**Kick-off: low-level depalletizer for small canning lines**

Small canneries still unload pallets can by can. We will build a semi-automatic low-level depalletizer for them: two operators clear a pallet layer by layer and the line takes the cans away. We expect to sell 12 a year.

**Load**
- Pallets 1,200 x 1,000 x 144 mm, the 1,200 side across the machine. Twelve layers at 76 mm pitch, cans 65 mm across. Up to 1,000 kg with the pallet, and 100 kg of cans on the table.
- A hand pallet truck brings the load. There may be no pit, and the truck may climb no more than 15 mm.
- The line takes cans at 1,110 mm above the floor, closed up, not in scattered rows.

**Pace**
- One layer every 90 s. Bringing the last layer up to line height from the floor may take 30 s of travel in all.

**Site**
- Floor space 4.0 x 2.6 m. Nothing higher than 1.5 m, because supervisors look across the hall.
- Whole machine under 1,000 kg.
- 400 V three-phase, 2.5 kW at most.
- The hall is wet, and surfaces near the cans are washed daily.

**Safety**
- Nobody may reach a moving load from the truck's side; distances to ISO 13855. A hose or power failure must not drop the load. Fitters need a safe way to work under a raised load.

**Cost**
- Build cost of EUR 25,000 at this volume, with no dedicated tooling. Two operators are at the station anyway, so paying to replace them brings the customer nothing.

Please come back with a layout, the main sizing, and an honest list of what is met, missed or still to be tested.

# The design

### What the pallet asks for

The lowest layer stands on a 144 mm pallet and must reach the belt at 1,111 mm. With the load floor 12 mm up, that is 1,111 − 12 − 144 = 955 mm of lift. I take 1,000 mm.

The lift raises 1,000 kg of load, about 300 kg of deck and half the scissors' weight, about 65 kg (both estimates): 1,365 x 9.81 = 13.4 kN. One layer weighs 1,000 / 12 = 83 kg, within the table's 100 kg.

### Getting under a load that stands on the floor

The 15 mm climb decides the layout.

| Question | Taken | Alternative | Why it loses |
|---|---|---|---|
| Where the lift goes | a scissor on each side of a thin pan | one scissor under the pan | the same scissor closes to 200 mm; the truck may climb 15 |
| How the deck is guided | by the scissors | posts beside the pan | the scissors already keep the deck level; posts would add rails to buy and align |
| How a layer moves | two loose hand frames | powered overhead sweep | it must lift an 85 mm frame over cans at 1,187; with 300 for carriage and rail it passes 1,500, and it adds a drive |
| How the pan is stiffened | 10 mm plate, edges clamped by boxes | 15 mm plain plate | its top would be at 17 mm |
| Where the belt motor sits | below, with a chain | reducer on the shaft | between the beams it would stand out of the belt, 72 mm above its shaft against 41; outside them it would be in an operator's way |

### A 10 mm pan that carries a tonne

The pan spans about 1,300 mm. With hinged edges and a spread load it would sag 5WL³/384EI = 11 mm; with fully clamped edges, a fifth of that. So each housing gets an inner 3 mm web. Housing wall, web and pan close a box 40 mm wide that grips the pan's edge. The pallet stop, 120 x 10 mm, ties the two housings together. The true sag lies between the two figures and is to be measured. A 20 mm pan would also add 164 kg.

### Scissors and oil

Each arm is 1,350 mm between end pins and has two 60 x 15 plates. With the lift closed and the load central on the pan, the deck roller of one scissor carries about 2.7 kN. At the cross pin's 30 mm hole that gives 2,700 x 675 / 15,750 = 116 MPa of bending. The cylinder's thrust, 6.7 x 7.1 / 0.93 = 51 kN, also pulls on that arm: 51,000 / 900 = 57 MPa. Together that is about half the yield stress of S355, which costs less than stainless.

The closed position is the worst: the arms lie at 4.7 degrees and a cylinder must push 7.1 times its share of the load. At the top the ratio is 3.7.

| Axis | Needs | Has |
|---|---|---|
| Lift, closed | 13.4 kN | two 63 mm cylinders at 170 bar: 106 / 7.12 x 0.93 = 13.8 kN; 14.6 at 180 bar |
| Belt shaft | 0.25 x 1,148 N for cans and belt on the strips, plus 0.3 x 981 N for held cans: 581 N x 0.0366 m = 21 N m | 60 N m continuous, 110 peak |

A 3 cm³ pump on a 1.5 kW motor gives 4.2 l/min. Two cylinders with 245 mm of used stroke take 1.53 l, so the full rise lasts 22 s.

A piston divider sends each cylinder the same oil, and both scissors start level from rest posts. Each cylinder has a burst valve at its port and a normally closed holding valve in its line. A lost hose or lost power therefore leaves the deck standing.

### From pallet to line

The pallet's edge is 22 mm from the flat of the transfer plate, less than half a can, so cans cross upright. The belt shows 1,017 mm between transfer plate and dead plate, just enough for a layer 1,000 deep.

A frame holds about 370 mm of that depth between its screw heads, so a layer takes three pulls. One pull moves about 31 kg of cans and a 9 kg frame; at a friction of 0.5 that is 40 x 9.81 x 0.5 = 196 N between two people.

The dead plate, 1.5 mm thick, lies across the belt before its nose. Cans stop there until the next ones push them, which closes up the rows.

The modular belt slides on nine HDPE strips. Its shafts are 40 mm square and sag 0.7 mm under 581 N; 25 mm square would sag 4.4. A 0.37 kW motor with an 80:1 worm reducer gives 17 rpm, or 3.9 m/min. The idler bearings shift 7 mm, more than the 6.35 needed to take out one row of belt.

### Keeping people out

Glazed walls 1,140 high flank the bay, and a light curtain closes the truck's entry. With 14 mm resolution ISO 13855 asks 2,000 mm/s x 0.13 s = 260 mm against reaching through; the field stands 1,976 − 1,698 = 278 mm before the trip frames at the housings' ends. With walls 200 mm shorter the pan would still have 276 mm, but the housings' ends only about 80, and the trip frames act only while the deck is lowered. A floating trip frame under each housing stops lowering when it meets something. Lowering works only while the button is held. Up or down, the lift also needs the green buttons of both stations held: the safety relay stops it when either operator lets go.

A sensor on the deck passes a pin for each layer on the flag post. The spacing sleeves set the 76 mm pitch.

### Materials and processes for 12 a year

No dedicated tooling means cutting, folding and welding.

| Pieces | Material | Process |
|---|---|---|
| Table frame, bed, wall frames | stainless 304 tube | sawn, welded |
| Beams, skins, cabinet, button boxes | stainless 304 sheet, mostly 1.5 and 3 mm | laser-cut, folded |
| Dead plate | stainless 304 | laser-cut, edges ground down to 0.8 mm and rounded, because at 0.1 mm they could cut a hand that wipes the belt; tests must show that cans still pass |
| Journals, flag rings | stainless 304 | turned |
| Hand frames | stainless 304 angle, HDPE skirts | mitred, welded; sawn |
| Pan, housings, arms, bases | S355, powder-coated | laser-cut, folded, welded; pivots reamed afterwards |
| Pins and rollers | 42CrMo4 | turned; pins hardened and ground |
| Console | DC01, powder-coated | laser-cut, folded |
| Wear strips | HDPE | sawn, drilled |
| Panes | polycarbonate, 5 mm | routed |

Welding moves holes, so many of the screws that meet a weldment get wider clearance holes.

### Bought parts, cables and hoses

Belt, sprockets, bearings, gearmotor, cylinders, power pack, divider, valves, safety devices and switchgear are bought. Two hoses run over the floor from console to cylinders. An operator pulling a frame could trip on them or on the cables beside them, so both need a low, ramped cover where he or she walks. This need is missed: beside the console the lines fan out and climb to ports 100 mm up, and by the table they cross each other up to 23 mm above the floor. Routes that lie close together have to be worked out first, then a cover that bears a person. Spiral cords lead to the deck, so no loop hangs beneath it. Cables leave the cabinet through glands in its floor, away from splashes.

### Building and servicing

1. Weld the table frame. Bolt on the near beam, slide in bed, shafts and plates, and close with the far beam.
2. Fit gearmotor, chain and belt, then cabinet and skins.
3. Build both scissors, lower the deck onto them and pin it. Anchor the bases last, squared by the deck.
4. Set up post, walls and console; connect, bleed and test.

For work under the deck, two aluminium bars are pushed against the base rollers and bolted down. They block it at four heights from 520 to 995 mm. A port in each beam lets the belt's hinge rod be drawn.

### Check against the brief

Three changes called for in this text, to floor watch, hoses and drive chain, are still missing from the model that follows; it can't be released without them.

| Target | Verdict |
|---|---|
| 1,000 kg on the lift | 13.8 kN calculated against 13.4, which rests partly on estimated masses; a reserve of only 3% at 170 bar doesn't settle it, so deck and scissors must be weighed before release and, if too heavy, get larger cylinders and a larger divider; force and strength to be tested with a proof load |
| 100 kg on the table | drive met, 21 N m against 60 continuous; to be run loaded |
| Pallet size | met: 1,270 mm between the entry guides, the narrowest place; pan 1,485 long |
| Twelve layers | met: 1,000 mm of lift against 955 |
| Climb of 15 mm, no pit | met: 12.4 at the ramp's head |
| Line at 1,110 mm | met: 1,111, on adjustable feet |
| Rows closed up | to be tested |
| 30 s of travel | 22 s calculated; to be timed |
| Layer in 90 s | to be tested with operators |
| 4.0 x 2.6 m, 1.5 m high | machine met: 3.7 x 2.3 m; floor kept clear for the scanners missed: at least 1,600 x 0.13 + 1,200 = 1,408 mm around the housings, which move with the load, so 2 x (920 + 1,408) = 4.7 m across against 2.6, and 1,400 of table + 1,696 to the housings' ends + 1,408 = 4.5 m long against 4.0, so the buyer must be asked for more floor; height met: 1.37 m at the handles of a frame lifted over the cans |
| Under 1,000 kg | about 935 estimated, without oil, scanners and hose cover, which must still be added in; to be weighed |
| 400 V, 2.5 kW | (1.5 + 0.37) / 0.8 + 0.12 = 2.5 kW; to be measured, and if it is more, the controller must stop the belt while the pump runs |
| Wet hall | stainless frame and skins around the cans, coated steel below; coating to be tested; missed beside the belt, where chain and sprockets are bare steel and must become stainless; the lift's pins and rollers are only blackened, and their rust protection has to be settled |
| ISO 13855 | reaching through: 278 mm against 260 at the housings' ends, and more to pan and load, to be tested because the stopping time is assumed; reaching over the field, which ends 1,110 mm above the floor: missed; standing unseen between curtain and load: missed |
| Hose or power failure | valves provided; to be tested |
| Safe work under the load | bars provided; to be proof-loaded |
| 12 a year, no dedicated tooling | met: the pieces we make are cut, bent, turned, milled or welded on general-purpose machines |
| EUR 25,000 | not costed; hand frames, one pump for both scissors and coated steel serve it, but parts and labour must be priced before release, scanners included |

Trade-offs I accept:
- The last rows wait on the dead plate until the next layer comes.
- At the lowest layer the frames pass the housings with 8.5 mm a side.
Dangers I don't accept:
- Someone can stand unseen between the curtain and the load, which are 1,976 − 1,015 = 961 mm apart, while the lift is reset and moves. That space must be watched too.
- People can reach over the walls and the light curtain, so safety scanners must watch the floor around them and stop the lift while anyone stands within reach; the risk assessment must settle their fields to ISO 13855, which will cost money and free floor outside the machine. The operators' places at the button stations, only 1,165 + 15 = 1,180 mm from the load, must be left out of the fields, or the lift would never start; that is why both operators must hold a green button there. A hand that stays free can still reach the load, which the risk assessment must settle too.

design.py (build123d, millimetres) builds the pieces and their assembly, and ends with product, the parts list, where each made piece names the folder of its shop programs. Part 1 of 5:

FILE: design.py
"""Low-level container depalletizer: belt table, two hand frames, floor-level scissor lift, guard walls and hydraulic console."""

import math

from build123d import *


# x = 0 is the transfer edge, y = 0 the middle of the belt.
PX, NX, PY, NY, PZ, NZ = (1, 0, 0), (-1, 0, 0), (0, 1, 0), (0, -1, 0), (0, 0, 1), (0, 0, -1)
SIDES = (-1, 1)  # near, far
STANDING = (Align.CENTER, Align.CENTER, Align.MIN)
CLEAR = {3: 3.4, 4: 4.5, 5: 5.5, 6: 6.6, 8: 9, 10: 11, 12: 14}
WIDE = {4: 5.5, 5: 7, 6: 7.5}  # clearance holes that meet a weldment
RIVET_NUT, RIVET_SINK = {4: (6, 8.5), 5: (7, 9.5), 6: (9, 11)}, 0.5  # hole, length as set; depth of the head
SKIN = 1.5
CENTRE_DEEP = 3.5  # centre holes, 60 degrees
CORNER = 4  # outside radius of box tube

# Body frame
BODY_X0, BODY_X1, HALF = -1400, -160, 750
BODY_L, BODY_X = BODY_X1 - BODY_X0, (BODY_X0 + BODY_X1) / 2
FRAME_TOP, SKIN_Z0, SKIN_Z1 = 960, 200, 958
TUBE, TUBE_WALL, TOP_RAIL_W = 50, 2, 25
FRAME_Y = HALF - SKIN
LEG_X, LEG_Y, LEG_Z = (BODY_X0 + TUBE / 2, BODY_X1 - TUBE / 2), FRAME_Y - TUBE / 2, 60
SIDE_RAIL_L, END_RAIL_L = BODY_L - 2 * TUBE, 2 * (FRAME_Y - TUBE)
TOP_RAIL_Z, LOW_RAIL_Z = FRAME_TOP - TUBE / 2, SKIN_Z0 + TUBE / 2
SKIN_ROWS = (LOW_RAIL_Z, (LOW_RAIL_Z + TOP_RAIL_Z) / 2, TOP_RAIL_Z)
SKIN_PAIR = 95  # the two middle screws of a side skin, from its middle
FOOT_PLATE_T, FOOT_H, FOOT_D, FOOT_NUT_H = 15, 35, 80, 8
FOOT_LUG, FOOT_TURNS = 60, (180, 90, 0, 90)  # a foot's anchor hole from its spindle, and the way it lies
APRON_Z0, APRON_Z1, APRON_OUT, APRON_HALF = 430, 910, 150, 705
GUARD_FLANGE, GUARD_KEY_HOLE = 20, 11
LINE_PLUG = (205, 280)  # y, z on the end skin
LINE_EXIT = (535, 485)
QUEUE_EXIT, QUEUE_HOLE = (-1302, 895), 12  # x, z on the near skin
BAY_GROMMET = (660, 840)  # y, z on the bay skin

# Side beams
TOP, BEAM_T, BEAM_TOP_W, BEAM_FOOT_W = 1130, 3, 60, 35
BEAM_STEP_X, BEAM_NOSE_H = -115, 64
BEAM_BOLT_X, BEAM_BOLT_Y = (-480, -160, 160, 480), FRAME_Y - TOP_RAIL_W / 2  # from the body's middle
GUIDE_W, GUIDE_H = 20, 12
GUIDE_Y, GUIDE_Z = HALF - BEAM_TOP_W + GUIDE_W / 2, TOP - BEAM_T - GUIDE_H
NAME_X, NAME_Z, NAME_W, NAME_H = -505, 1070, 245, 82
CLIP_X, CONDUIT_Z, CONDUIT_D, CLIP_REACH = (-860, -355), 1008, 10, 14

# Belt: flat-top modular, 12.7 pitch, on 18-tooth sprockets
DRIVE_X, IDLER_X, SHAFT_Z = -1360, -155, 1070
BELT_W, BELT_R, BELT_T = 1370, 32, 9
BELT_TOP = SHAFT_Z + BELT_R + BELT_T
SQUARE, SQUARE_R, SQUARE_L, SPACER, SPACER_WALL = 40, 0.5, 1340, 63, 3  # the spacers are PE pipe, SDR 21
JOURNAL_D, JOURNAL_PLAY, JOURNAL_IN, JOURNAL_END = 20, 0.01, 50, 786
STUB_D, BEARING_SEAT = 30, 35  # a journal is thin only where its bearing sits
JOURNAL_L = JOURNAL_END - SQUARE_L / 2 + JOURNAL_IN
BEARING_BOLTS, SHAFT_HOLE, GRUB_Z, GRUB_TURNS = 90, 36, 29, (0, 120)  # UCFL204
TAKE_UP = 7  # an idler bearing swings about its upper bolt by more than half a belt pitch
ROD_PORT = (-792, 990)  # x, z; the belt's hinge rod is drawn here, from the slackened return run
LANES, LANE, WHEEL_W, WHEEL_TEETH, WHEEL_PLAY, COLLAR_W = 9, 150, 30, 18, 0.3, 14
LANE_Y = [(k - (LANES - 1) / 2) * LANE for k in range(LANES)]
STRIP_W, STRIP_H, STRIP_X0, STRIP_X1, STRIP_SCREWS, STRIP_SINK = 30, 10, -1310, -205, 18, 13.2
BED, BED_X, BED_BOLT_Z, BED_PLATE_T, BED_SIDE_Y = 40, (-1250, -260), 1042, 10, 660
RUNGS, RUNG_W, RUNG_WALL = 4, 20, 1.5
BED_Z = SHAFT_Z + BELT_R - STRIP_H - BED / 2
BED_HALF = HALF - BEAM_T - BED_PLATE_T
RETURN_BAR_X, RETURN_BAR_D, RETURN_BAR_HALF, RETURN_LUG_T = (-970, -560), 20, 710, 6  # under the belt's slack run
RETURN_BAR_Z = SHAFT_Z - BELT_R - BELT_T - RETURN_BAR_D / 2
PLATE_T, PLATE_HALF, BEVEL, LAND = 3, 712, 15, 0.5
DEAD_X0, DEAD_X1, DEAD_SCREW_X, RUN_OFF = -1300, -1160, (-1215, -1182), 4
DEAD_T, RUN_ON, LIP, LIP_R = 1.5, 5, 0.8, 0.3  # a thinner lip could cut a hand that wipes the belt
DEAD_SLOT = (-1208, -430, 440, 4)  # x, y, length, width
TRANSFER_X0, TRANSFER_X1, TRANSFER_LIP, TRANSFER_SCREW_X = -143, -1, 46, (-115, -75)
TRANSFER_TUBE_X, TRANSFER_TUBE_HALF = -90, 680
SHIM_T = GUIDE_Z - BELT_TOP

# Belt drive: 08B chain, 15 to 15 teeth, from a size 63 worm reducer
CHAIN_PITCH, CHAIN_LINKS, CHAIN_TEETH, CHAIN_ROLLER, CHAIN_SLOPE, CHAIN_Y = 12.7, 60, 15, 8.51, 45, 700
CHAIN_R = CHAIN_PITCH / 2 / math.sin(math.pi / CHAIN_TEETH)
CHAIN_C = (CHAIN_LINKS - CHAIN_TEETH) / 2 * CHAIN_PITCH
NOSE_GUARD_L, NOSE_GUARD_H, NOSE_GUARD_R = 90, 28, BELT_R + BELT_T - 1  # its edge lies between the belt's surface and the chain
TOOTH_W, HUB_D, HUB_L, KEY_L = 7.2, 45, 28, 25
KEY_AT = (HUB_L - TOOTH_W) / 2  # middle of a hub from the chain's plane
GEAR_X, GEAR_Z = DRIVE_X + CHAIN_C * math.cos(math.radians(CHAIN_SLOPE)), SHAFT_Z - CHAIN_C * math.sin(math.radians(CHAIN_SLOPE))
GEAR_Y, GEAR_RATIO, GEAR_CENTRES, GEAR_FOOT, GEAR_W, GEAR_HUB, GEAR_BORE, GEAR_FLANGE = 610, 80, 63, 72, 103, 112, 25, 109
GEAR_HOLES = [(x, y) for x in (-50, 50) for y in (-42.5, 42.5)]
OUTPUT_NECK = CHAIN_Y + TOOTH_W / 2 - HUB_L - GEAR_Y  # the sprocket's seat from the reducer's middle
OUTPUT_PLAY, OUTPUT_COLLAR, DISC_T = 0.02, 32, 4
SHAFT_KEY = (8, 4, 7)  # DIN 6885: width, depth in the shaft, height
JOURNAL_KEY_AT, OUTPUT_KEYS_AT = JOURNAL_L - JOURNAL_END + CHAIN_Y + KEY_AT, (GEAR_HUB / 4, OUTPUT_NECK + HUB_L / 2)
SHELF_T, SHELF_L, SHELF_Y0, SHELF_Y1, SHELF_TRAVEL = 10, 170, 545, 738, 12
SHELF_Z = GEAR_Z - GEAR_FOOT - SHELF_T

# Hand frames
HAND_X, HAND_W, HAND_L, HAND_H = (-948, -448), 405, 1280, 85
RIM, RIM_T, SKIRT_T, SKIRT_HOLE = 25, 4, 10, 7
RIM_SCREW_Z = HAND_H - 15
LONG_SCREWS, SHORT_SCREWS = [(k - 4) * 145 for k in range(9)], [(k - 1.5) * 95 for k in range(4)]
HANDLE_D, HANDLE_W, HANDLE_RISE, HANDLE_OUT, HANDLE_R = 12, 170, 110, 185, 18
HANDLE_FOOT, HANDLE_SCREWS = (56, 20, 3), [(-20, 0), (20, 0)]
HANDLE_Z = HAND_H - 22

# Cabinet
CAB_X, CAB_Z, DOOR_W, DOOR_H, DOOR_DEEP, DOOR_Y = -440, 540, 460, 510, 20, -775
CAB_W, CAB_H, CAB_DEEP, GASKET_T, GASKET_SQUEEZE = 444, 494, 215, 6, 2
CAB_FRONT = DOOR_Y + SKIN + GASKET_T - GASKET_SQUEEZE
CAB_BACK, CAB_Z0 = CAB_FRONT + CAB_DEEP, CAB_Z - CAB_H / 2
BEARER, BEARER_T, BEARER_X, CAB_BOLT_Y, CAB_FLOOR_T = 40, 4, 190, (-670, -600), 3
CAB_GLANDS = [(x, y) for y in (-670, -625) for x in (-125, -75, -25, 25, 75, 125)]  # x from the cabinet's middle
PANEL_W, PANEL_H, PANEL_T, BOSS_D, BOSS_L = 396, 440, 4, 16, 12
PANEL_Y = CAB_BACK - SKIN - BOSS_L - PANEL_T
PANEL_SCREWS = [(x, z) for x in (-184, 184) for z in (-207, 207)]
DIN_X, DIN_L, DIN_SHORT, DIN_END = -60, 250, 110, 10  # TS 35 rail; its screws from its ends
DIN_RAILS = [(DIN_X, 145, DIN_L), (DIN_X, 0, DIN_L), (DIN_X, -140, DIN_L), (135, -95, DIN_SHORT)]  # x, z, length
DIN_SCREWS = [(x + s * (length / 2 - DIN_END), z) for x, z, length in DIN_RAILS for s in SIDES]
TERMINAL_H = 56
INVERTER_AT, INVERTER_SCREWS = (135, 100), [(-28, 74), (28, -74)]
PANEL_HOLE, LOCK_HOLE, GLAND_HOLE, GROMMET_HOLE, BAY_HOLE, SENSOR_HOLE = 22.3, 19.3, 20.3, 20, 40, 18.5
PANEL_NOTCH, LOCK_FLATS = (3.2, 24.1), 16  # the key recess of IEC 60947-5-1: width, overall; across a cam lock's flats
DOOR_LAMP, DOOR_BUTTONS, ISOLATOR = (0, 165), [(-32, 105), (32, 105)], (0, 10)
LOCKS = [(-170, 130), (-170, -130)]
EARTH_FLOOR, EARTH_DOOR, EARTH_TRAY, EARTH_HOOD, EARTH_FRAME_Y = (-160, -725), (150, -190), (200, -60), (200, 300), -480
MAINS_PLUG = (-565, 900, 30)
CAM_DEPTH, KEEP_W, KEEP_T, LOCK_SEAL_T, LOCK_SEAL_GAP = 22, 20, 3, 1, 0.8
KNUCKLE_D, KNUCKLE_L, HINGE_Z, HINGE_PIN, HINGE_LUG_T = 12, 24, 180, 6, 4
FIXED_KNUCKLE, DOOR_KNUCKLE = (KNUCKLE_D - 1, HINGE_PIN), (KNUCKLE_D, HINGE_PIN + 0.2)  # outside, bore
HINGE_X, HINGE_Y = CAB_X + DOOR_W / 2 + KNUCKLE_D / 2, -759.5

# Button stations
STATION_X, STATION_OUT, STATION_Z, STATION_TILT = -1165, 100, (1110, 1155), 35  # z: middle of the back, near and far
STATION_L, STATION_W, STATION_H, STATION_BACK_T = 270, 100, 70, 4
STATION_HOLES, STATION_SCREWS, STATION_SCREW_Z = [(k - 2) * 42 for k in range(5)], 100, 14
ARM_D, ARM_Z, ARM_FLANGE, ARM_SCREWS = 25, 988, (80, 40, 8), 28
LEGEND, LEGEND_Y = (36, 12, 1), 30
PENDANT_AT = (-1135, -785, 780)
QUEUE_AT, QUEUE_SENSOR, QUEUE_SLEEVE = (-1096, -830, 990), (56, 16, 30), 6

# Console
CONSOLE_X, CONSOLE_Y, CONSOLE_W, CONSOLE_DEEP, CONSOLE_H, CONSOLE_T = -1118, -895, 600, 275, 800, 2
DESK_FLAT, DESK_SLOPE, DESK_ROW = 60, 30, 115
DESK_H = CONSOLE_H - (CONSOLE_DEEP - DESK_FLAT) * math.tan(math.radians(DESK_SLOPE))
DESK_HOLES = (-120, -10, 100, 210)
CONSOLE_Z0, TRAY_T, TRAY_LIP = 30, 3, 35
TRAY_SCREW_Y, TRAY_SCREW_Z = (-50, -225), CONSOLE_Z0 + 22
CONSOLE_FEET = [(x, y) for x in (-255, 255) for y in (-35, -240)]
CONSOLE_LUG = 70  # a foot's anchor hole from its stud
HATCH_W, HATCH_H, HATCH_Z, HATCH_LAP = 560, 560, 365, 25
HATCH_SCREWS = [(x, z) for x in (-268, 268) for z in (-200, 200)]
DIVIDER_AT, DIVIDER_INLET, DIVIDER_BOLTS = (170, -180), (-60, 0, 115), [(0, -67), (0, 67)]
DIVIDER_BARREL, DIVIDER_COVER = (90, 450), (30, 625)  # diameter, top
HOLDING_AT, HOLDING_H, HOSE_X, PORT_Z = [(66, y, 92) for y in (27.5, -27.5)], 62, 100, 100  # on the divider
CONSOLE_PORTS = [(y, PORT_Z) for y in (-35, -70, -105, *[DIVIDER_AT[1] + p[1] for p in HOLDING_AT])]  # y, z in the right side: three cables, two hoses
PENDANT_PORT = (-110, 420)  # x, z in the back
PACK_AT, PACK_BOLTS = (-40, -135), [(x, y) for x in (-135, 135) for y in (-65, 65)]
TANK_H, BLOCK_H, PACK_NECK = 220, 70, 45
COIL_END, OUTLET = (130, 35, TANK_H + 35), (90, DIVIDER_AT[1] - PACK_AT[1], TANK_H + 30)

# Guard walls
WALL_X, WALL_Y, WALL_L, WALL_H = 945, 1105, 2040, 1140  # long enough to hold the curtain 260 clear of the housings' ends
BAR, RETURN, KICK_H = 25, 175, 220
RAIL_WALL, WALL_FOOT_T, WALL_FOOT_L, WALL_ANCHORS = 3, 8, 90, [(45, -62), (45, 62)]
BAY_PITCH = (WALL_L - BAR) / 3
OPENING_W, OPENING_H = BAY_PITCH - BAR, WALL_H - BAR - KICK_H
PANE_T, PANE_GAP, PANE_HOLE, TAB, TAB_T, TAB_HOLE = 5, 3, 9, 55, 5, 18
PANE_Z = KICK_H + OPENING_H / 2
PANE_SCREWS = [(s * (OPENING_W / 2 - TAB_HOLE), k * (OPENING_H / 2 - TAB_HOLE)) for s in SIDES for k in (-1, 0, 1)]
COVER_ROWS = (45, WALL_H / 2, WALL_H - 45)
BOX, BOX_DEEP, BOX_RISE, BOX_SCREWS = 76, 45, 450, [(-31, -25), (31, 25)]
CLEAT_RISE, CLEAT_SCREWS, CLEAT_WAYS = 340, [(-10, 0), (10, 0)], [(-6, -21), (6, -21)]
ENTRY_BOX_RISE, ENTRY_PORT_RISE = -290, -375
BARRIER_Z, BARRIER_L, BARRIER_SCREWS = 265, 140, 55
CURTAIN, CURTAIN_FIELD, CURTAIN_BACK, CURTAIN_EAR_T = (28, 1100, 20), 1080, 10, 2
EYE_X, BRACKET_T, BRACKET_SCREWS, BRACKET_RISE, BRACKET_BACK = 60, 3, 10, 28, 22

# Flag post
POST_X, POST_Y, POST_D, POST_FOOT_T = -35, -815, 32, 8
POST_ANCHORS = [(-45, 0), (-85, 0)]
RINGS, RING_Z0, RING_PITCH, RING_D, RING_H, SLEEVE_D = 12, 284, 76, 46, 10, 38
RING_BORE, SLEEVE_WALL, FLAG_THREAD = POST_D + 0.4, 2.5, 8
FLAG_D, FLAG_L, CAP_D, CAP_H, CAP_BORE = 5, 65, 50, 28, 18
STAY, STAY_Y0, STAY_SCREW_Y = 25, -705, (-718, -734)

# Lift
LIFT_TRAVEL = 1000
DECK_X0, DECK_X1, HOUSING_Y0, HOUSING_Y1, HOUSING_TOP, HOUSING_HEM = 15, 1690, 650, 920, 200, 125
DECK_L, DECK_X = DECK_X1 - DECK_X0, (DECK_X0 + DECK_X1) / 2
HOUSING_W, HOUSING_Y = HOUSING_Y1 - HOUSING_Y0, (HOUSING_Y0 + HOUSING_Y1) / 2
SCISSOR_Y, PAN_X1 = 800, 1500
HOUSING_T, HOUSING_R, PAN_Z, PAN_T, PAN_LAND, END_T, BACK_BAR = 4, 8, 2, 10, 5, 6, (10, 120)
WEB_T, RIB_W, RIB_H, RIB_X, PLUG_WELD_D, PLUG_WELD_Z = 3, 40, 172, (800, 1470), 12, (40, 100, 160)
WEB_Y = HOUSING_Y0 + HOUSING_T + RIB_W
EYE_BOLT, EYE_BOLT_X = 12, 745  # tapped under the cladding, to hoist a dead deck; from its middle
LEAD_TUBE, LEAD_TUBE_X, LEAD_TUBE_Z = (12, 1.5), (150, 1550), 181
PAN_TOP = PAN_Z + PAN_T
CLAD_SCREWS = [(x, y) for x in (-795, 0, 795) for y in (-100, 100)]
BASE_T, BASE_X, BASE_Y = 8, (60, 1770), (-88, 120)  # y outward from the scissor's middle
TRACK_X, TRACK_Y, TRACK_W, PAD_X, PAD_W = (900, 1620), 765, 200, (70, 270), 240
ARM_L, ARM_W, ARM_T, PIN_D, BUSH_D, BUSH_FLANGE, ROLLER_D, PIVOT_X = 1350, 60, 15, 30, 34, 2, 70, 180
BUSH_L, EYE_BUSH_L = 16, 26
INNER_Y, OUTER_Y = 41, 59  # inside faces of the arm plates from the scissor's middle
LOW_Z, HIGH_Z = BASE_T + ROLLER_D / 2, HOUSING_TOP - HOUSING_T - BASE_T - ROLLER_D / 2
ARM_ANGLE = math.asin((HIGH_Z - LOW_Z) / ARM_L)
CROSS_X, CROSS_Z = PIVOT_X + ARM_L / 2 * math.cos(ARM_ANGLE), (LOW_Z + HIGH_Z) / 2
HORN = (-150, 52)  # the rod's pin on the inner arm
TIE_D, TIE_WALL, OUTER_TIES, INNER_TIES = 40, 5, (560,), (150, 560)
KEEPER, KEEPER_EDGE, KEEPER_HOLES = (25, 50, 6), 10, [(25, -14), (25, 14)]
PIN_TAIL, PIN_PLAY, KEEPER_SLOT = 12, 0.04, (-0.1, KEEPER[2] + 0.4)
LUG_FOOT, LUG_TOP, LUG_H = 130, 84, 65
REST, REST_WALL, REST_AT = 30, 3, [(85, -50), (1595, -50)]
CHOCK_W, CHOCK_H, CHOCK_X0, CHOCK_L, CHOCK_Y = 20, 50, 990, 778, 102  # as stowed
CHOCK_BOLT_X, CHOCK_STEPS, CHOCK_WASHER = (1715, 1750), (0, 140, 280, 420), 2.5  # it blocks at 995, 885, 730 or 520 of lift
BASE_CUTS = [(1240, BASE_Y[0], 620, 86), (1255, 66, 590, 42)]  # x, y, length, width; on both sides of the roller's run
BASE_ANCHORS = [(90, 55), (320, 96), (800, 96), (1595, 55)]
LIMIT_X, LIMIT_Y = (918, 440), 108  # the inner arm's foot covers the first at the top, the outer arm the second at the bottom
RAM_BORE, RAM_ROD, RAM_TUBE, RAM_PISTON, RAM_EYE_W, RAM_NECK, RAM_PORT_X = 63, 35, 75, 50, 76, 34, 66
RAM_CLOSED, RAM_STROKE = 538, 250  # the stroke ends 7 mm of lift past the upper switch
TRIP_Y, TRIP_Z, TRIP_IN, TRIP_END_L, TRIP_HOLE, TRIP_TAIL = 906, 75, 10, 185, 13.5, 18
HANGER, HANGER_H, HANGER_Y = 20, 30, (724, TRIP_Y)  # the frame's weight hangs between its screws
TRIP_SWITCH_AT, TRIP_GAP = (30, -2), 2  # the sensing face on a housing's end; its gap to the vane at rest
VANE_W, VANE_T, VANE_REACH = 20, 3, 8
END_Z = (HOUSING_TOP + HOUSING_HEM) / 2
HEM_PORT, HEM_HOLE = (70, 160), 16.3  # x, z; for an M16 gland
PIN_WINDOW = (54, 44)
COUNT_Y, TRIP_SWITCH_SCREWS, SENSOR_L, SENSOR_GAP, FLAG_GAP = 90, [(-12, -20), (12, -20)], 60, 5, 4
ENTRY_X, ENTRY_Y, ENTRY_L, ENTRY_H, ENTRY_FLARE, ENTRY_T, ENTRY_FOOT = 1995, 635, 260, 140, 12, 4, 70
ENTRY_ANCHORS = (40, 220)
RAMP_X0, RAMP_X1, RAMP_T, RAMP_TOE, RAMP_BAR, RAMP_ANCHOR_Y = PAN_X1 + 10, 1640, 5, 1, (25, 6), 674
PALLET_H = 144


def at(point, z=PZ, x=None):
    """A place: the piece's z axis along z, its x axis along x."""
    return Location(Plane(point, x or (PY if abs(z[0]) > 0.9 else PX), z))


def block(x0, x1, y0, y1, z0, z1, mode=Mode.ADD):
    with Locations(((x0 + x1) / 2, (y0 + y1) / 2, (z0 + z1) / 2)):
        Box(abs(x1 - x0), abs(y1 - y0), abs(z1 - z0), mode=mode)


def boss(d, length, way, *points, mode=Mode.ADD):
    with Locations(*[at(p, way) for p in points]):
        Cylinder(d / 2, length, align=STANDING, mode=mode)


def holes(d, depth, way, *points):
    boss(d, depth, way, *points, mode=Mode.SUBTRACT)


def nut_seats(d, wall, way, *points):
    """Countersunk holes for rivet nuts of thread d."""
    r = RIVET_NUT[d][0] / 2
    with Locations(*[at(p, tuple(-Vector(way))) for p in points]):
        CounterSinkHole(r, r + RIVET_SINK, wall, 90)


def pierce(d, *points):
    with Locations(*points):
        Circle(d / 2, mode=Mode.SUBTRACT)


def outline(*points, plane=Plane.XY):
    with BuildSketch(plane) as face:
        with BuildLine():
            Polyline(*points, close=True)
        make_face()
    return face.sketch


def turned(*points):
    """Half a section, as (radius, z)."""
    return outline(*points, plane=Plane.XZ)


def hexagon(across, z=0):
    with BuildSketch(Plane.XY.offset(z)) as face:
        RegularPolygon(across / 2, 6, major_radius=False)
    return face.sketch


def box_section(w, h, wall=TUBE_WALL):
    with BuildSketch() as section:
        RectangleRounded(w, h, CORNER)
        RectangleRounded(w - 2 * wall, h - 2 * wall, CORNER - wall, mode=Mode.SUBTRACT)
    return section.sketch


def angle_section(leg, t):
    return outline((0, 0), (leg, 0), (leg, t), (t, t), (t, leg), (0, leg))


def tube_section(d, wall):
    with BuildSketch() as section:
        Circle(d / 2)
        Circle(d / 2 - wall, mode=Mode.SUBTRACT)
    return section.sketch


def blank(w, h, *patterns, r=0, centre=(0, 0)):
    """A rectangle with patterns of holes, each (diameter, points)."""
    with BuildSketch() as face:
        with Locations(centre):
            RectangleRounded(w, h, r) if r else Rectangle(w, h)
        for d, points in patterns:
            pierce(d, *points)
    return face.sketch


def folded(plane, t, *points, r=0):
    """The section of folded sheet: the metal lies left of the line, the inside radius is r, or else t."""
    line, r = [Vector(*p) for p in points], r or t
    left = [(b - a).normalized().rotate(Axis.Z, 90) for a, b in zip(line, line[1:])]
    other = [p + (m + n) * (t / (1 + m.dot(n))) for p, m, n in zip(line, left[:1] + left, left + left[-1:])]
    with BuildSketch(plane) as section:
        with BuildLine():
            Polyline(*line, *other[::-1], close=True)
        make_face()
        for k in range(1, len(line) - 1):
            radii = (r + t, r) if left[k - 1].cross(left[k]).Z > 0 else (r, r + t)
            for corner, radius in zip((line[k], other[k]), radii):
                fillet(section.vertices().sort_by_distance(corner)[0], radius)
    return section.sketch


def tray(w, h, deep, t):
    """A face on z = 0 with four sides folded down; the corners close to a welder's gap."""
    for plane, across, along in ((Plane.XZ, w / 2, h / 2), (Plane.YZ, h / 2, w / 2)):
        extrude(folded(plane, t, (across, -deep), (across, 0), (-across, 0), (-across, -deep)), along - 2 * t - 0.5, both=True)
    for s in SIDES:
        block(s * w / 2, s * (w / 2 - t), t + 0.2 - h / 2, h / 2 - t - 0.2, -deep, -3 * t)
        block(t + 0.2 - w / 2, w / 2 - t - 0.2, s * h / 2, s * (h / 2 - t), -deep, -3 * t)


def mitre(z, angle, keep):
    """A saw cut through the axis at z, rising toward +x."""
    split(bisect_by=Plane((0, 0, z), z_dir=(-math.sin(math.radians(angle)), 0, math.cos(math.radians(angle)))), keep=keep)


def keyway(d, width, depth, z):
    with BuildSketch(Plane((d / 2 - depth, 0, z), PZ, PX)) as slot:
        SlotOverall(KEY_L, width)
    return slot.sketch


def centre_hole(z):
    revolve(turned((0, z), (CENTRE_DEEP * math.tan(math.radians(30)), z), (0, z - CENTRE_DEEP)), Axis.Z, mode=Mode.SUBTRACT)


def keeper_holes(pin, way):
    return [(pin[0] + way * x, pin[1] + y) for x, y in KEEPER_HOLES]


def panel_holes(t, *places):
    """Holes for 22 mm controls, each with its key recess."""
    with Locations(*places):
        Cylinder(PANEL_HOLE / 2, 2 * t, mode=Mode.SUBTRACT)
        block(-PANEL_NOTCH[0] / 2, PANEL_NOTCH[0] / 2, 0, PANEL_NOTCH[1] - PANEL_HOLE / 2, -t, t, Mode.SUBTRACT)


# ---- Body frame and skins

SIDE_SKIN_SCREWS = [(x - BODY_X, z) for x in LEG_X for z in SKIN_ROWS] + [(s * SKIN_PAIR, z) for s in SIDES for z in SKIN_ROWS[::2]]
END_SKIN_SCREWS = [(s * LEG_Y, z) for s in SIDES for z in SKIN_ROWS] + [(0, z) for z in SKIN_ROWS[::2]]
SKIN_H, SKIN_MIDDLE = SKIN_Z1 - SKIN_Z0, (0, (SKIN_Z0 + SKIN_Z1) / 2)


def make_leg():
    with BuildPart() as leg:
        extrude(box_section(TUBE, TUBE), FRAME_TOP - LEG_Z)
        nut_seats(5, TUBE_WALL, NX, *[(TUBE / 2, 0, z - LEG_Z) for z in SKIN_ROWS])
        nut_seats(5, TUBE_WALL, NY, *[(0, TUBE / 2, z - LEG_Z) for z in SKIN_ROWS])
    return leg.part


def make_foot_plate():
    with BuildPart() as plate:
        extrude(blank(TUBE, TUBE, (16, [(0, 0)]), r=CORNER), FOOT_PLATE_T)
    return plate.part


def make_top_rail():
    with BuildPart() as rail:
        extrude(box_section(TOP_RAIL_W, TUBE), SIDE_RAIL_L / 2, both=True)
        nut_seats(5, TUBE_WALL, NX, *[(TOP_RAIL_W / 2, 0, s * SKIN_PAIR) for s in SIDES])
        nut_seats(6, TUBE_WALL, NY, *[(0, TUBE / 2, x) for x in BEAM_BOLT_X])
    return rail.part


def make_side_rail():
    with BuildPart() as rail:
        extrude(box_section(TUBE, TUBE), SIDE_RAIL_L / 2, both=True)
        nut_seats(5, TUBE_WALL, NX, *[(TUBE / 2, 0, s * SKIN_PAIR) for s in SIDES])
    return rail.part


def make_end_rail():
    with BuildPart() as rail:
        extrude(box_section(TUBE, TUBE), END_RAIL_L / 2, both=True)
        nut_seats(5, TUBE_WALL, NX, (TUBE / 2, 0, 0))
    return rail.part


def make_cabinet_bearer():
    with BuildPart() as bearer:
        extrude(angle_section(BEARER, BEARER_T), FRAME_Y - 10, both=True)
        holes(CLEAR[8], BEARER_T, PY, *[(BEARER / 2, 0, y) for y in CAB_BOLT_Y])
    return bearer.part


def make_motor_shelf():
    with BuildPart() as shelf:
        with BuildSketch():
            with Locations((0, (SHELF_Y0 + SHELF_Y1) / 2 - GEAR_Y)):
                RectangleRounded(SHELF_L, SHELF_Y1 - SHELF_Y0, 8)
            with Locations(*GEAR_HOLES):
                SlotCenterToCenter(SHELF_TRAVEL, CLEAR[8], mode=Mode.SUBTRACT)  # the reducer slides to set the chain
        extrude(amount=SHELF_T)
    return shelf.part


def make_near_skin():
    with BuildPart() as skin:
        extrude(blank(BODY_L, SKIN_H, (WIDE[5], SIDE_SKIN_SCREWS), (QUEUE_HOLE, [(QUEUE_EXIT[0] - BODY_X, QUEUE_EXIT[1])]), centre=SKIN_MIDDLE), SKIN)
        extrude(blank(CAB_W + 4, CAB_H + 10, r=1, centre=(CAB_X - BODY_X, CAB_Z)), SKIN, mode=Mode.SUBTRACT)
    return skin.part


def make_far_skin():
    with BuildPart() as skin:
        extrude(blank(BODY_L, SKIN_H, (WIDE[5], SIDE_SKIN_SCREWS), centre=SKIN_MIDDLE), SKIN)
        with BuildSketch():
            with Locations((0, 860), (0, 300)):
                with GridLocations(24, 0, 12, 1):
                    SlotOverall(60, 6, rotation=90)  # air for the motor
        extrude(amount=SKIN, mode=Mode.SUBTRACT)
    return skin.part


def make_end_skin():
    ear, sill = BELT_W / 2 + 5, SHAFT_Z - BELT_R + 10  # the belt runs in past the sill with under 5 of gap
    with BuildPart() as skin:
        extrude(outline((-HALF, SKIN_Z0), (HALF, SKIN_Z0), (HALF, TOP), (ear, TOP), (ear, sill), (-ear, sill), (-ear, TOP), (-HALF, TOP)), SKIN)
        holes(WIDE[5], SKIN, PZ, *[(*p, 0) for p in END_SKIN_SCREWS])
        holes(GLAND_HOLE, SKIN, PZ, (-LINE_PLUG[0], LINE_PLUG[1], 0))
        holes(GROMMET_HOLE, SKIN, PZ, (-LINE_EXIT[0], LINE_EXIT[1], 0))
    return skin.part


def make_bay_skin():
    with BuildPart() as skin:
        extrude(blank(2 * HALF, SKIN_H, (WIDE[5], END_SKIN_SCREWS), (BAY_HOLE, [(s * BAY_GROMMET[0], BAY_GROMMET[1]) for s in SIDES]), centre=SKIN_MIDDLE), SKIN)
        extrude(blank(2 * BAY_GROMMET[0] - 120, APRON_Z1 - APRON_Z0 - 60, r=20, centre=(0, (APRON_Z0 + APRON_Z1) / 2)), SKIN, mode=Mode.SUBTRACT)  # the apron covers it
    return skin.part


def make_apron():
    high = APRON_Z1 - APRON_Z0
    with BuildPart() as apron:  # it closes the gap between the body and the rising deck
        extrude(folded(Plane.XZ, SKIN, (0, 0), (APRON_OUT, 0), (APRON_OUT, high), (0, high)), APRON_HALF, both=True)
        holes(GROMMET_HOLE, SKIN, NZ, *[(APRON_OUT / 2, s * BAY_GROMMET[0], high) for s in SIDES])
    return apron.part


def make_apron_cheek():
    with BuildPart() as cheek:
        extrude(blank(APRON_OUT, APRON_Z1 - APRON_Z0, r=2 * SKIN), SKIN)
    return cheek.part


def make_shear_guard():
    foot, head = Vector(BODY_X1 + SKIN + APRON_OUT, 0, APRON_Z1), Vector(TRANSFER_X1, 0, BELT_TOP - TRANSFER_LIP - 1)
    rise = (head - foot).normalized()
    key = foot + rise * ((TOP_RAIL_Z - foot.Z) / rise.Z)
    with BuildPart() as guard:  # one smooth wall from the apron to the transfer lip: no ledge for a hand or a leaning stack
        extrude(folded(Plane.XZ, SKIN, (foot.X - GUARD_FLANGE, foot.Z), (foot.X, foot.Z), (head.X, head.Z), (head.X - GUARD_FLANGE, head.Z)), HALF, both=True)
        with Locations(*[Plane(key + Vector(0, y, 0), PY, rise.cross(Vector(PY))) for y in (-LEG_Y, 0, LEG_Y)]):
            Cylinder(GUARD_KEY_HOLE / 2, 4 * SKIN, mode=Mode.SUBTRACT)  # the key reaches the skin's screws
    return guard.part


# ---- Conveyor


def side_beam(side):
    high, out = TOP - FRAME_TOP, lambda x, z: (x, 0, z - FRAME_TOP)
    with BuildPart() as beam:
        extrude(folded(Plane.YZ, BEAM_T, (BEAM_TOP_W, high), (0, high), (0, 0), (BEAM_FOOT_W, 0)), -BODY_X0, dir=NX)
        block(BEAM_STEP_X, 0, 0, BEAM_TOP_W, 0, high - BEAM_NOSE_H, Mode.SUBTRACT)
        holes(SHAFT_HOLE, BEAM_T, PY, out(DRIVE_X, SHAFT_Z))
        holes(CLEAR[10], BEAM_T, PY, *[out(x, SHAFT_Z + s * BEARING_BOLTS / 2) for x, s in ((DRIVE_X, -1), (DRIVE_X, 1), (IDLER_X, 1))])
        with BuildSketch(Plane(out(IDLER_X, SHAFT_Z), PX, NY)):
            SlotCenterToCenter(TAKE_UP, SHAFT_HOLE)
            with Locations((0, -BEARING_BOLTS / 2)):
                SlotCenterToCenter(2 * TAKE_UP, CLEAR[10])
        extrude(amount=-BEAM_T, mode=Mode.SUBTRACT)
        holes(6, BEAM_T, PY, out(*ROD_PORT))
        holes(12, BEAM_T, PY, *[out(x, BED_BOLT_Z) for x in BED_X])
        holes(CLEAR[6], BEAM_T, PY, *[out(STATION_X + s * ARM_SCREWS, ARM_Z) for s in SIDES])
        holes(3, BEAM_T, PY, *[out(x, CONDUIT_Z + CLIP_REACH) for x in CLIP_X])
        holes(WIDE[6], BEAM_T, PZ, *[(BODY_X + x, HALF - BEAM_BOLT_Y, 0) for x in BEAM_BOLT_X])
        holes(CLEAR[6], BEAM_T, NZ, *[(x, HALF - GUIDE_Y, high) for x in TRANSFER_SCREW_X])
        if side < 0:
            holes(CLEAR[6], BEAM_T, NZ, *[(POST_X, HALF + y, high) for y in STAY_SCREW_Y])
        else:
            mirror(about=Plane.XZ, mode=Mode.REPLACE)
    return beam.part


def make_near_beam():
    return side_beam(-1)


def make_far_beam():
    return side_beam(1)


def make_side_guide():
    with BuildPart() as guide:
        extrude(blank(GUIDE_H, GUIDE_W), BODY_X0)
        holes(6, GUIDE_H, NX, *[(GUIDE_H / 2, 0, x) for x in DEAD_SCREW_X])
        holes(CLEAR[6], GUIDE_H, NX, *[(GUIDE_H / 2, 0, x) for x in TRANSFER_SCREW_X])
    return guide.part


def make_beam_cap():
    with BuildPart() as cap:
        extrude(blank(BEAM_TOP_W, BEAM_NOSE_H, r=2 * BEAM_T), SKIN)
    return cap.part


def make_nose_guard():
    with BuildPart() as guard:  # it keeps fingers from the chain and out of the corner where the belt turns down; its origin is on the drive shaft
        with BuildSketch():
            with Locations((BODY_X0 - DRIVE_X, GUIDE_Z - SHAFT_Z)):
                Rectangle(NOSE_GUARD_L, NOSE_GUARD_H, align=(Align.MIN, Align.MAX))
            with Locations(Rot(0, 0, -CHAIN_SLOPE) * Pos(CHAIN_C / 2, 0)):
                SlotCenterToCenter(CHAIN_C, 2 * NOSE_GUARD_R, mode=Mode.SUBTRACT)
        extrude(amount=BEAM_T / 2, both=True)
    return guard.part


def make_name_plate():
    with BuildPart() as plate:
        extrude(blank(NAME_W, NAME_H, r=3), SKIN)
    return plate.part


def make_bed_end():
    with BuildPart() as tube:
        extrude(box_section(BED, BED), BED_HALF, both=True)
    return tube.part


def make_bed_head():
    with BuildPart() as tube:
        extrude(box_section(BED, BED), BED_HALF, both=True)
        nut_seats(5, TUBE_WALL, NX, *[(BED / 2, s * STRIP_SCREWS / 2, y) for y in LANE_Y for s in SIDES])
    return tube.part


def make_bed_side():
    with BuildPart() as tube:
        extrude(box_section(BED, BED), (BED_X[1] - BED_X[0] - BED) / 2, both=True)
    return tube.part


def make_bed_rung():
    with BuildPart() as tube:
        extrude(box_section(RUNG_W, BED, RUNG_WALL), BED_SIDE_Y - BED / 2, both=True)
    return tube.part


def make_bed_plate():
    with BuildPart() as plate:
        extrude(blank(BED + 10, 72, (10, [(0, 0)]), r=3, centre=(0, 19)), BED_PLATE_T)
    return plate.part


def make_wear_strip():
    with BuildPart() as strip:  # fixed at the infeed end only, so that it can grow
        extrude(blank(STRIP_H, STRIP_W), STRIP_X1 - STRIP_X0)
        with Locations(*[at((STRIP_H / 2, 0, BED_X[1] - STRIP_X0 + s * STRIP_SCREWS / 2), PX) for s in SIDES]):
            CounterSinkHole(CLEAR[5] / 2, STRIP_SINK / 2, STRIP_H, 90)
    return strip.part


def make_square_shaft():
    reamed, drilled = STUB_D / 2, STUB_D / 2 - 0.15
    seat = [(0, 0), (reamed, 0), (reamed, JOURNAL_IN + 2), (drilled, JOURNAL_IN + 2), (drilled, JOURNAL_IN + 2.5), (0, JOURNAL_IN + 2.5 + 0.6 * drilled)]
    with BuildPart() as shaft:
        extrude(blank(SQUARE, SQUARE, r=SQUARE_R), SQUARE_L / 2, both=True)
        for s in SIDES:
            revolve(turned(*[(r, s * (SQUARE_L / 2 - deep)) for r, deep in seat]), Axis.Z, mode=Mode.SUBTRACT)
    return shaft.part


def journal(keyed):
    with BuildPart() as stub:  # let into the square bar and welded: the whole shaft is too long for the lathe
        Cylinder((STUB_D - JOURNAL_PLAY) / 2, JOURNAL_L - BEARING_SEAT, align=STANDING)
        chamfer(stub.edges().filter_by(GeomType.CIRCLE), 1)
        boss(JOURNAL_D - JOURNAL_PLAY, BEARING_SEAT, NZ, (0, 0, JOURNAL_L))
        chamfer(stub.edges().group_by(Axis.Z)[-1], 1)
        centre_hole(JOURNAL_L)
        if keyed:
            extrude(keyway(STUB_D, *SHAFT_KEY[:2], JOURNAL_KEY_AT), SHAFT_KEY[2], mode=Mode.SUBTRACT)
    return stub.part


def make_journal():
    return journal(False)


def make_drive_journal():
    return journal(True)


def make_output_shaft():
    r, tail, nose = (GEAR_BORE - OUTPUT_PLAY) / 2, 1 - GEAR_HUB / 2, OUTPUT_NECK + HUB_L + 2
    with BuildPart() as shaft:
        revolve(turned((0, tail), (r - 1, tail), (r, tail + 1), (r, GEAR_HUB / 2), (OUTPUT_COLLAR / 2, GEAR_HUB / 2), (OUTPUT_COLLAR / 2, OUTPUT_NECK), (r, OUTPUT_NECK), (r, nose - 1), (r - 1, nose), (0, nose)), Axis.Z)
        for z in OUTPUT_KEYS_AT:
            extrude(keyway(GEAR_BORE, *SHAFT_KEY[:2], z), SHAFT_KEY[2], mode=Mode.SUBTRACT)
        revolve(turned((0, tail), (4, tail), (4, tail + 18), (3.4, tail + 18), (3.4, tail + 22.1), (0, tail + 23.3)), Axis.Z, mode=Mode.SUBTRACT)
    return shaft.part


def make_end_disc():
    with BuildPart() as disc:
        extrude(tube_section(36, 13.5), DISC_T)
    return disc.part


def bevel(x, way, t, angle, land, under=False):
    """The wedge that is ground off an edge at x; the plate lies toward way."""
    run = (t - land) / math.tan(math.radians(angle))
    return outline((x, 0), (x + way * run, 0), (x, t - land), plane=Plane.XZ) if under else outline((x, t), (x + way * run, t), (x, land), plane=Plane.XZ)


def make_dead_plate():
    wide = DEAD_X1 - DEAD_X0
    with BuildPart() as plate:  # it lies on the belt from side to side; the containers push each other over its rounded lip
        extrude(blank(wide, 2 * PLATE_HALF, (WIDE[6], [(x - DEAD_X0, s * GUIDE_Y) for x in DEAD_SCREW_X for s in SIDES]), centre=(wide / 2, 0)), DEAD_T)
        with BuildSketch():
            with Locations((DEAD_SLOT[0] - DEAD_X0, DEAD_SLOT[1])):
                SlotOverall(*DEAD_SLOT[2:], rotation=90)
        extrude(amount=DEAD_T, mode=Mode.SUBTRACT)
        extrude(bevel(wide, -1, DEAD_T, RUN_ON, LIP), PLATE_HALF, both=True, mode=Mode.SUBTRACT)
        extrude(bevel(0, 1, DEAD_T, RUN_OFF, LIP), PLATE_HALF, both=True, mode=Mode.SUBTRACT)
        fillet([e for e in plate.edges().filter_by(Axis.Y) if min(e.center().X, wide - e.center().X) < 0.01], LIP_R)
    return plate.part


def make_return_lug():
    near = FRAME_Y - TOP_RAIL_W - RETURN_BAR_HALF
    far, top = near + RETURN_BAR_D, RETURN_BAR_Z - RETURN_BAR_D / 2 - TOP_RAIL_Z
    with BuildPart() as lug:  # x points inward from the top rail
        extrude(outline((0, -20), (far, -20), (far, top), (near, top), (near, 20), (0, 20)), RETURN_LUG_T)
    return lug.part


def make_return_bar():
    with BuildPart() as bar:
        extrude(tube_section(RETURN_BAR_D, TUBE_WALL), RETURN_BAR_HALF, both=True)
    return bar.part


def make_transfer_tube():
    with BuildPart() as tube:
        extrude(box_section(BAR, BAR), TRANSFER_TUBE_HALF, both=True)
    return tube.part


def make_transfer_plate():
    with BuildPart() as plate:
        extrude(folded(Plane.XZ, PLATE_T, (TRANSFER_X1, PLATE_T - TRANSFER_LIP), (TRANSFER_X1, PLATE_T), (TRANSFER_X0, PLATE_T)), PLATE_HALF, both=True)
        holes(CLEAR[6], PLATE_T, PZ, *[(x, s * GUIDE_Y, 0) for x in TRANSFER_SCREW_X for s in SIDES])
        extrude(bevel(TRANSFER_X0, 1, PLATE_T, BEVEL, LAND, under=True), PLATE_HALF, both=True, mode=Mode.SUBTRACT)
    return plate.part


def shim(screws, t):
    half = (screws[1] - screws[0]) / 2
    with BuildPart() as packing:
        extrude(blank(2 * half + GUIDE_W, GUIDE_W, (CLEAR[6], [(-half, 0), (half, 0)]), r=2), t)
    return packing.part


def make_plate_shim():
    return shim(TRANSFER_SCREW_X, SHIM_T)


def make_dead_plate_shim():
    return shim(DEAD_SCREW_X, SHIM_T - DEAD_T)


# ---- Hand frames


def rim(length, screws, feet=()):
    with BuildPart() as angle:  # x points into the frame, y down
        extrude(angle_section(RIM, RIM_T), length / 2, both=True)
        mitre(length / 2, -45, Keep.BOTTOM)
        mitre(-length / 2, 45, Keep.TOP)
        holes(4, RIM_T, PX, *[(0, HAND_H - RIM_SCREW_Z, z) for z in screws])
        for z in feet:
            holes(4, RIM_T, PX, *[(0, RIM / 2, z + x) for x, _ in HANDLE_SCREWS])
    return angle.part


def make_long_rim():
    return rim(HAND_L, LONG_SCREWS)


def make_short_rim():
    return rim(HAND_W, SHORT_SCREWS, (-HANDLE_W / 2, HANDLE_W / 2))


def skirt(length, screws):
    high = HAND_H - RIM_T
    with BuildPart() as strip:
        extrude(blank(SKIRT_T, high), length / 2, both=True)
        holes(SKIRT_HOLE, SKIRT_T, NX, *[(SKIRT_T / 2, high / 2 - RIM_SCREW_Z, z) for z in screws])
    return strip.part


def make_long_skirt():
    return skirt(HAND_L - 2 * RIM_T - 4, LONG_SCREWS)


def make_short_skirt():
    return skirt(HAND_W - 2 * (RIM_T + SKIRT_T) - 2, SHORT_SCREWS)


def make_handle():
    with BuildPart() as handle:
        with BuildLine() as path:
            FilletPolyline(*[(s * HANDLE_W / 2, y, z) for s in SIDES for y, z in [(0, 0), (0, HANDLE_RISE), (HANDLE_OUT, HANDLE_RISE)][::-s]], radius=HANDLE_R)
        with BuildSketch():
            with Locations((-HANDLE_W / 2, 0)):
                Circle(HANDLE_D / 2)
        sweep(path=path.wire())
    return handle.part


def make_handle_foot():
    with BuildPart() as foot:
        extrude(blank(*HANDLE_FOOT[:2], (WIDE[4], HANDLE_SCREWS), r=3), HANDLE_FOOT[2])
    return foot.part


# ---- Cabinet


def make_cabinet_shell():
    with BuildPart() as shell:
        extrude(folded(Plane.XY, SKIN, (CAB_W / 2, -CAB_DEEP), (CAB_W / 2, 0), (-CAB_W / 2, 0), (-CAB_W / 2, -CAB_DEEP)), CAB_H / 2, both=True)
    return shell.part


def make_cabinet_roof():
    with BuildPart() as roof:
        extrude(blank(CAB_W, CAB_DEEP, centre=(0, -CAB_DEEP / 2)), SKIN)
    return roof.part


def make_gland_plate():
    bolts = [(s * BEARER_X, y - CAB_BACK) for s in SIDES for y in CAB_BOLT_Y]
    with BuildPart() as plate:
        extrude(blank(CAB_W, CAB_DEEP, (10, bolts), (GLAND_HOLE, [(x, y - CAB_BACK) for x, y in CAB_GLANDS]), centre=(0, -CAB_DEEP / 2)), CAB_FLOOR_T)
    return plate.part


def make_panel_boss():
    with BuildPart() as spacer:
        Cylinder(BOSS_D / 2, BOSS_L, align=STANDING)
        holes(6, BOSS_L, PZ, (0, 0, 0))
    return spacer.part


def make_lock_keep():
    with BuildPart() as keep:
        extrude(blank(KEEP_W, 50), KEEP_T)
    return keep.part


def make_mounting_plate():
    inverter = [(INVERTER_AT[0] + x, INVERTER_AT[1] + z) for x, z in INVERTER_SCREWS]
    with BuildPart() as plate:
        extrude(blank(PANEL_W, PANEL_H, (WIDE[6], PANEL_SCREWS), (4, DIN_SCREWS + inverter), r=5), PANEL_T)
    return plate.part


def make_door():
    with BuildPart() as door:
        tray(DOOR_W, DOOR_H, DOOR_DEEP, SKIN)
        panel_holes(SKIN, DOOR_LAMP, *DOOR_BUTTONS, ISOLATOR)
        with BuildSketch(*[Plane((*p, 0)) for p in LOCKS]):
            Circle(LOCK_HOLE / 2)
            Rectangle(LOCK_FLATS + 0.3, 2 * LOCK_HOLE, mode=Mode.INTERSECT)
        extrude(amount=-SKIN, mode=Mode.SUBTRACT)
    return door.part


def make_door_gasket():
    with BuildPart() as gasket:
        extrude(blank(CAB_W + 8, CAB_H + 9, r=4), GASKET_T)
        extrude(blank(CAB_W - 14, CAB_H - 14, r=4), GASKET_T, mode=Mode.SUBTRACT)
    return gasket.part


def make_hinge_lug():
    with BuildPart() as lug:
        extrude(blank(HINGE_X + 4 - CAB_X - CAB_W / 2, KNUCKLE_L - 4), HINGE_LUG_T)
    return lug.part


def knuckle(d, bore):
    with BuildPart() as barrel:
        Cylinder(d / 2, KNUCKLE_L, align=STANDING)
        chamfer(barrel.edges().filter_by(GeomType.CIRCLE), 0.5)
        holes(bore, KNUCKLE_L, PZ, (0, 0, 0))
    return barrel.part


def make_fixed_knuckle():
    return knuckle(*FIXED_KNUCKLE)


def make_door_knuckle():
    return knuckle(*DOOR_KNUCKLE)


# ---- Button stations


def make_station_box():
    with BuildPart() as box:
        tray(STATION_L, STATION_W, STATION_H, SKIN)
        panel_holes(SKIN, *[(x, 0) for x in STATION_HOLES])
        holes(GLAND_HOLE, SKIN, NX, (STATION_L / 2, 20, -28))
        for s in SIDES:
            holes(5, SKIN, (0, -s, 0), *[(k * STATION_SCREWS, s * STATION_W / 2, STATION_SCREW_Z - STATION_H) for k in SIDES])
    return box.part


def make_station_back():
    half, lip = STATION_W / 2 - SKIN, 24
    with BuildPart() as back:
        extrude(folded(Plane.YZ, STATION_BACK_T, (-half, lip), (-half, 0), (half, 0), (half, lip)), STATION_L / 2 - SKIN - 0.5, both=True)
        for s in SIDES:
            holes(4, STATION_BACK_T, (0, -s, 0), *[(k * STATION_SCREWS, s * half, STATION_SCREW_Z) for k in SIDES])
    return back.part


def station_post(top):
    with BuildPart() as post:  # x points away from the beam
        extrude(tube_section(ARM_D, TUBE_WALL), top - ARM_Z + ARM_D, both=True)
        mitre(0, -45, Keep.TOP)
        mitre(top - ARM_Z, -STATION_TILT, Keep.BOTTOM)
    return post.part


def make_near_station_post():
    return station_post(STATION_Z[0])


def make_far_station_post():
    return station_post(STATION_Z[1])


def make_station_arm():
    with BuildPart() as arm:  # x points up
        extrude(tube_section(ARM_D, TUBE_WALL), STATION_OUT + ARM_D)
        mitre(STATION_OUT - ARM_FLANGE[2], -45, Keep.BOTTOM)
    return arm.part


def make_station_flange():
    with BuildPart() as flange:
        extrude(blank(*ARM_FLANGE[:2], (CLEAR[6], [(-ARM_SCREWS, 0), (0, 0), (ARM_SCREWS, 0)]), r=6), ARM_FLANGE[2])
    return flange.part


# ---- Console: its origin is on the floor, under the middle of the back

DESK = Location((0, -DESK_FLAT, CONSOLE_H), (DESK_SLOPE, 0, 0)) * Pos(0, -DESK_ROW, 0)

def make_console_shell():
    half, t = CONSOLE_W / 2, CONSOLE_T
    knee = -DESK_FLAT + t * math.tan(math.radians(DESK_SLOPE / 2))
    with BuildPart() as shell:
        extrude(folded(Plane.XY.offset(CONSOLE_Z0), t, (half, t - CONSOLE_DEEP), (half, 0), (-half, 0), (-half, t - CONSOLE_DEEP)), CONSOLE_H - t - CONSOLE_Z0, dir=PZ)
        split(bisect_by=Plane(Location((0, knee, CONSOLE_H - t), (DESK_SLOPE, 0, 0))), keep=Keep.BOTTOM)
        fillet([e for e in shell.edges().filter_by(Axis.X) if e.center().Z > DESK_H - 10 and e.center().Y < -DESK_FLAT / 2], t)
        holes(GLAND_HOLE, t, NX, *[(half, *p) for p in CONSOLE_PORTS[:3]])
        holes(BAY_HOLE, t, NX, *[(half, *p) for p in CONSOLE_PORTS[3:]])  # a made-up hose passes with its G3/8 nut
        holes(GLAND_HOLE, t, NY, (PENDANT_PORT[0], 0, PENDANT_PORT[1]))
        for s in SIDES:
            holes(WIDE[5], t, (-s, 0, 0), *[(s * half, y, TRAY_SCREW_Z) for y in TRAY_SCREW_Y])
    return shell.part


def make_console_desk():
    with BuildPart() as desk:
        extrude(folded(Plane.YZ, CONSOLE_T, (0, CONSOLE_H), (-DESK_FLAT, CONSOLE_H), (-CONSOLE_DEEP, DESK_H), (-CONSOLE_DEEP, CONSOLE_Z0)), CONSOLE_W / 2, both=True)
        panel_holes(2 * CONSOLE_T, *[DESK * Pos(x, 0, 0) for x in DESK_HOLES])
        with BuildSketch(Plane((0, -CONSOLE_DEEP, HATCH_Z), PX, NY)):
            RectangleRounded(HATCH_W - 2 * HATCH_LAP, HATCH_H - 2 * HATCH_LAP, 10)
            with Locations(*HATCH_SCREWS):
                Circle(CLEAR[5] / 2)
        extrude(amount=-CONSOLE_T, mode=Mode.SUBTRACT)
    return desk.part


def make_console_hatch():
    with BuildPart() as hatch:
        extrude(blank(HATCH_W, HATCH_H, (WIDE[5], HATCH_SCREWS), r=6), CONSOLE_T)
        with BuildSketch():
            with Locations((0, -200), (0, 60)):
                with GridLocations(24, 0, 12, 1):
                    SlotOverall(70, 6, rotation=90)  # air for the pump motor
        extrude(amount=CONSOLE_T, mode=Mode.SUBTRACT)
    return hatch.part


def make_console_tray():
    half = CONSOLE_W / 2 - CONSOLE_T
    with BuildPart() as floor:
        extrude(folded(Plane.XZ.offset(5), TRAY_T, (-half, TRAY_LIP), (-half, 0), (half, 0), (half, TRAY_LIP)), CONSOLE_DEEP - 10, dir=NY)
        holes(CLEAR[6], TRAY_T, PZ, *[(*p, 0) for p in CONSOLE_FEET], *[(unit[0] + x, unit[1] + y, 0) for unit, bolts in ((PACK_AT, PACK_BOLTS), (DIVIDER_AT, DIVIDER_BOLTS)) for x, y in bolts])
        for s in SIDES:
            holes(CLEAR[5], TRAY_T, (-s, 0, 0), *[(s * half, y, TRAY_SCREW_Z - CONSOLE_Z0) for y in TRAY_SCREW_Y])
    return floor.part


# ---- Guard walls


def wall_post(barrier):
    with BuildPart() as post:
        extrude(box_section(BAR, BAR), WALL_H - BAR - WALL_FOOT_T)
        nut_seats(5, TUBE_WALL, NX, *[(BAR / 2, 0, z - WALL_FOOT_T) for z in COVER_ROWS])
        for s in SIDES if barrier else ():
            nut_seats(4, TUBE_WALL, (0, -s, 0), *[(0, s * BAR / 2, BARRIER_Z + k * BARRIER_SCREWS - WALL_FOOT_T) for k in SIDES])
    return post.part


def make_wall_post():
    return wall_post(False)


def make_entry_post():
    return wall_post(True)
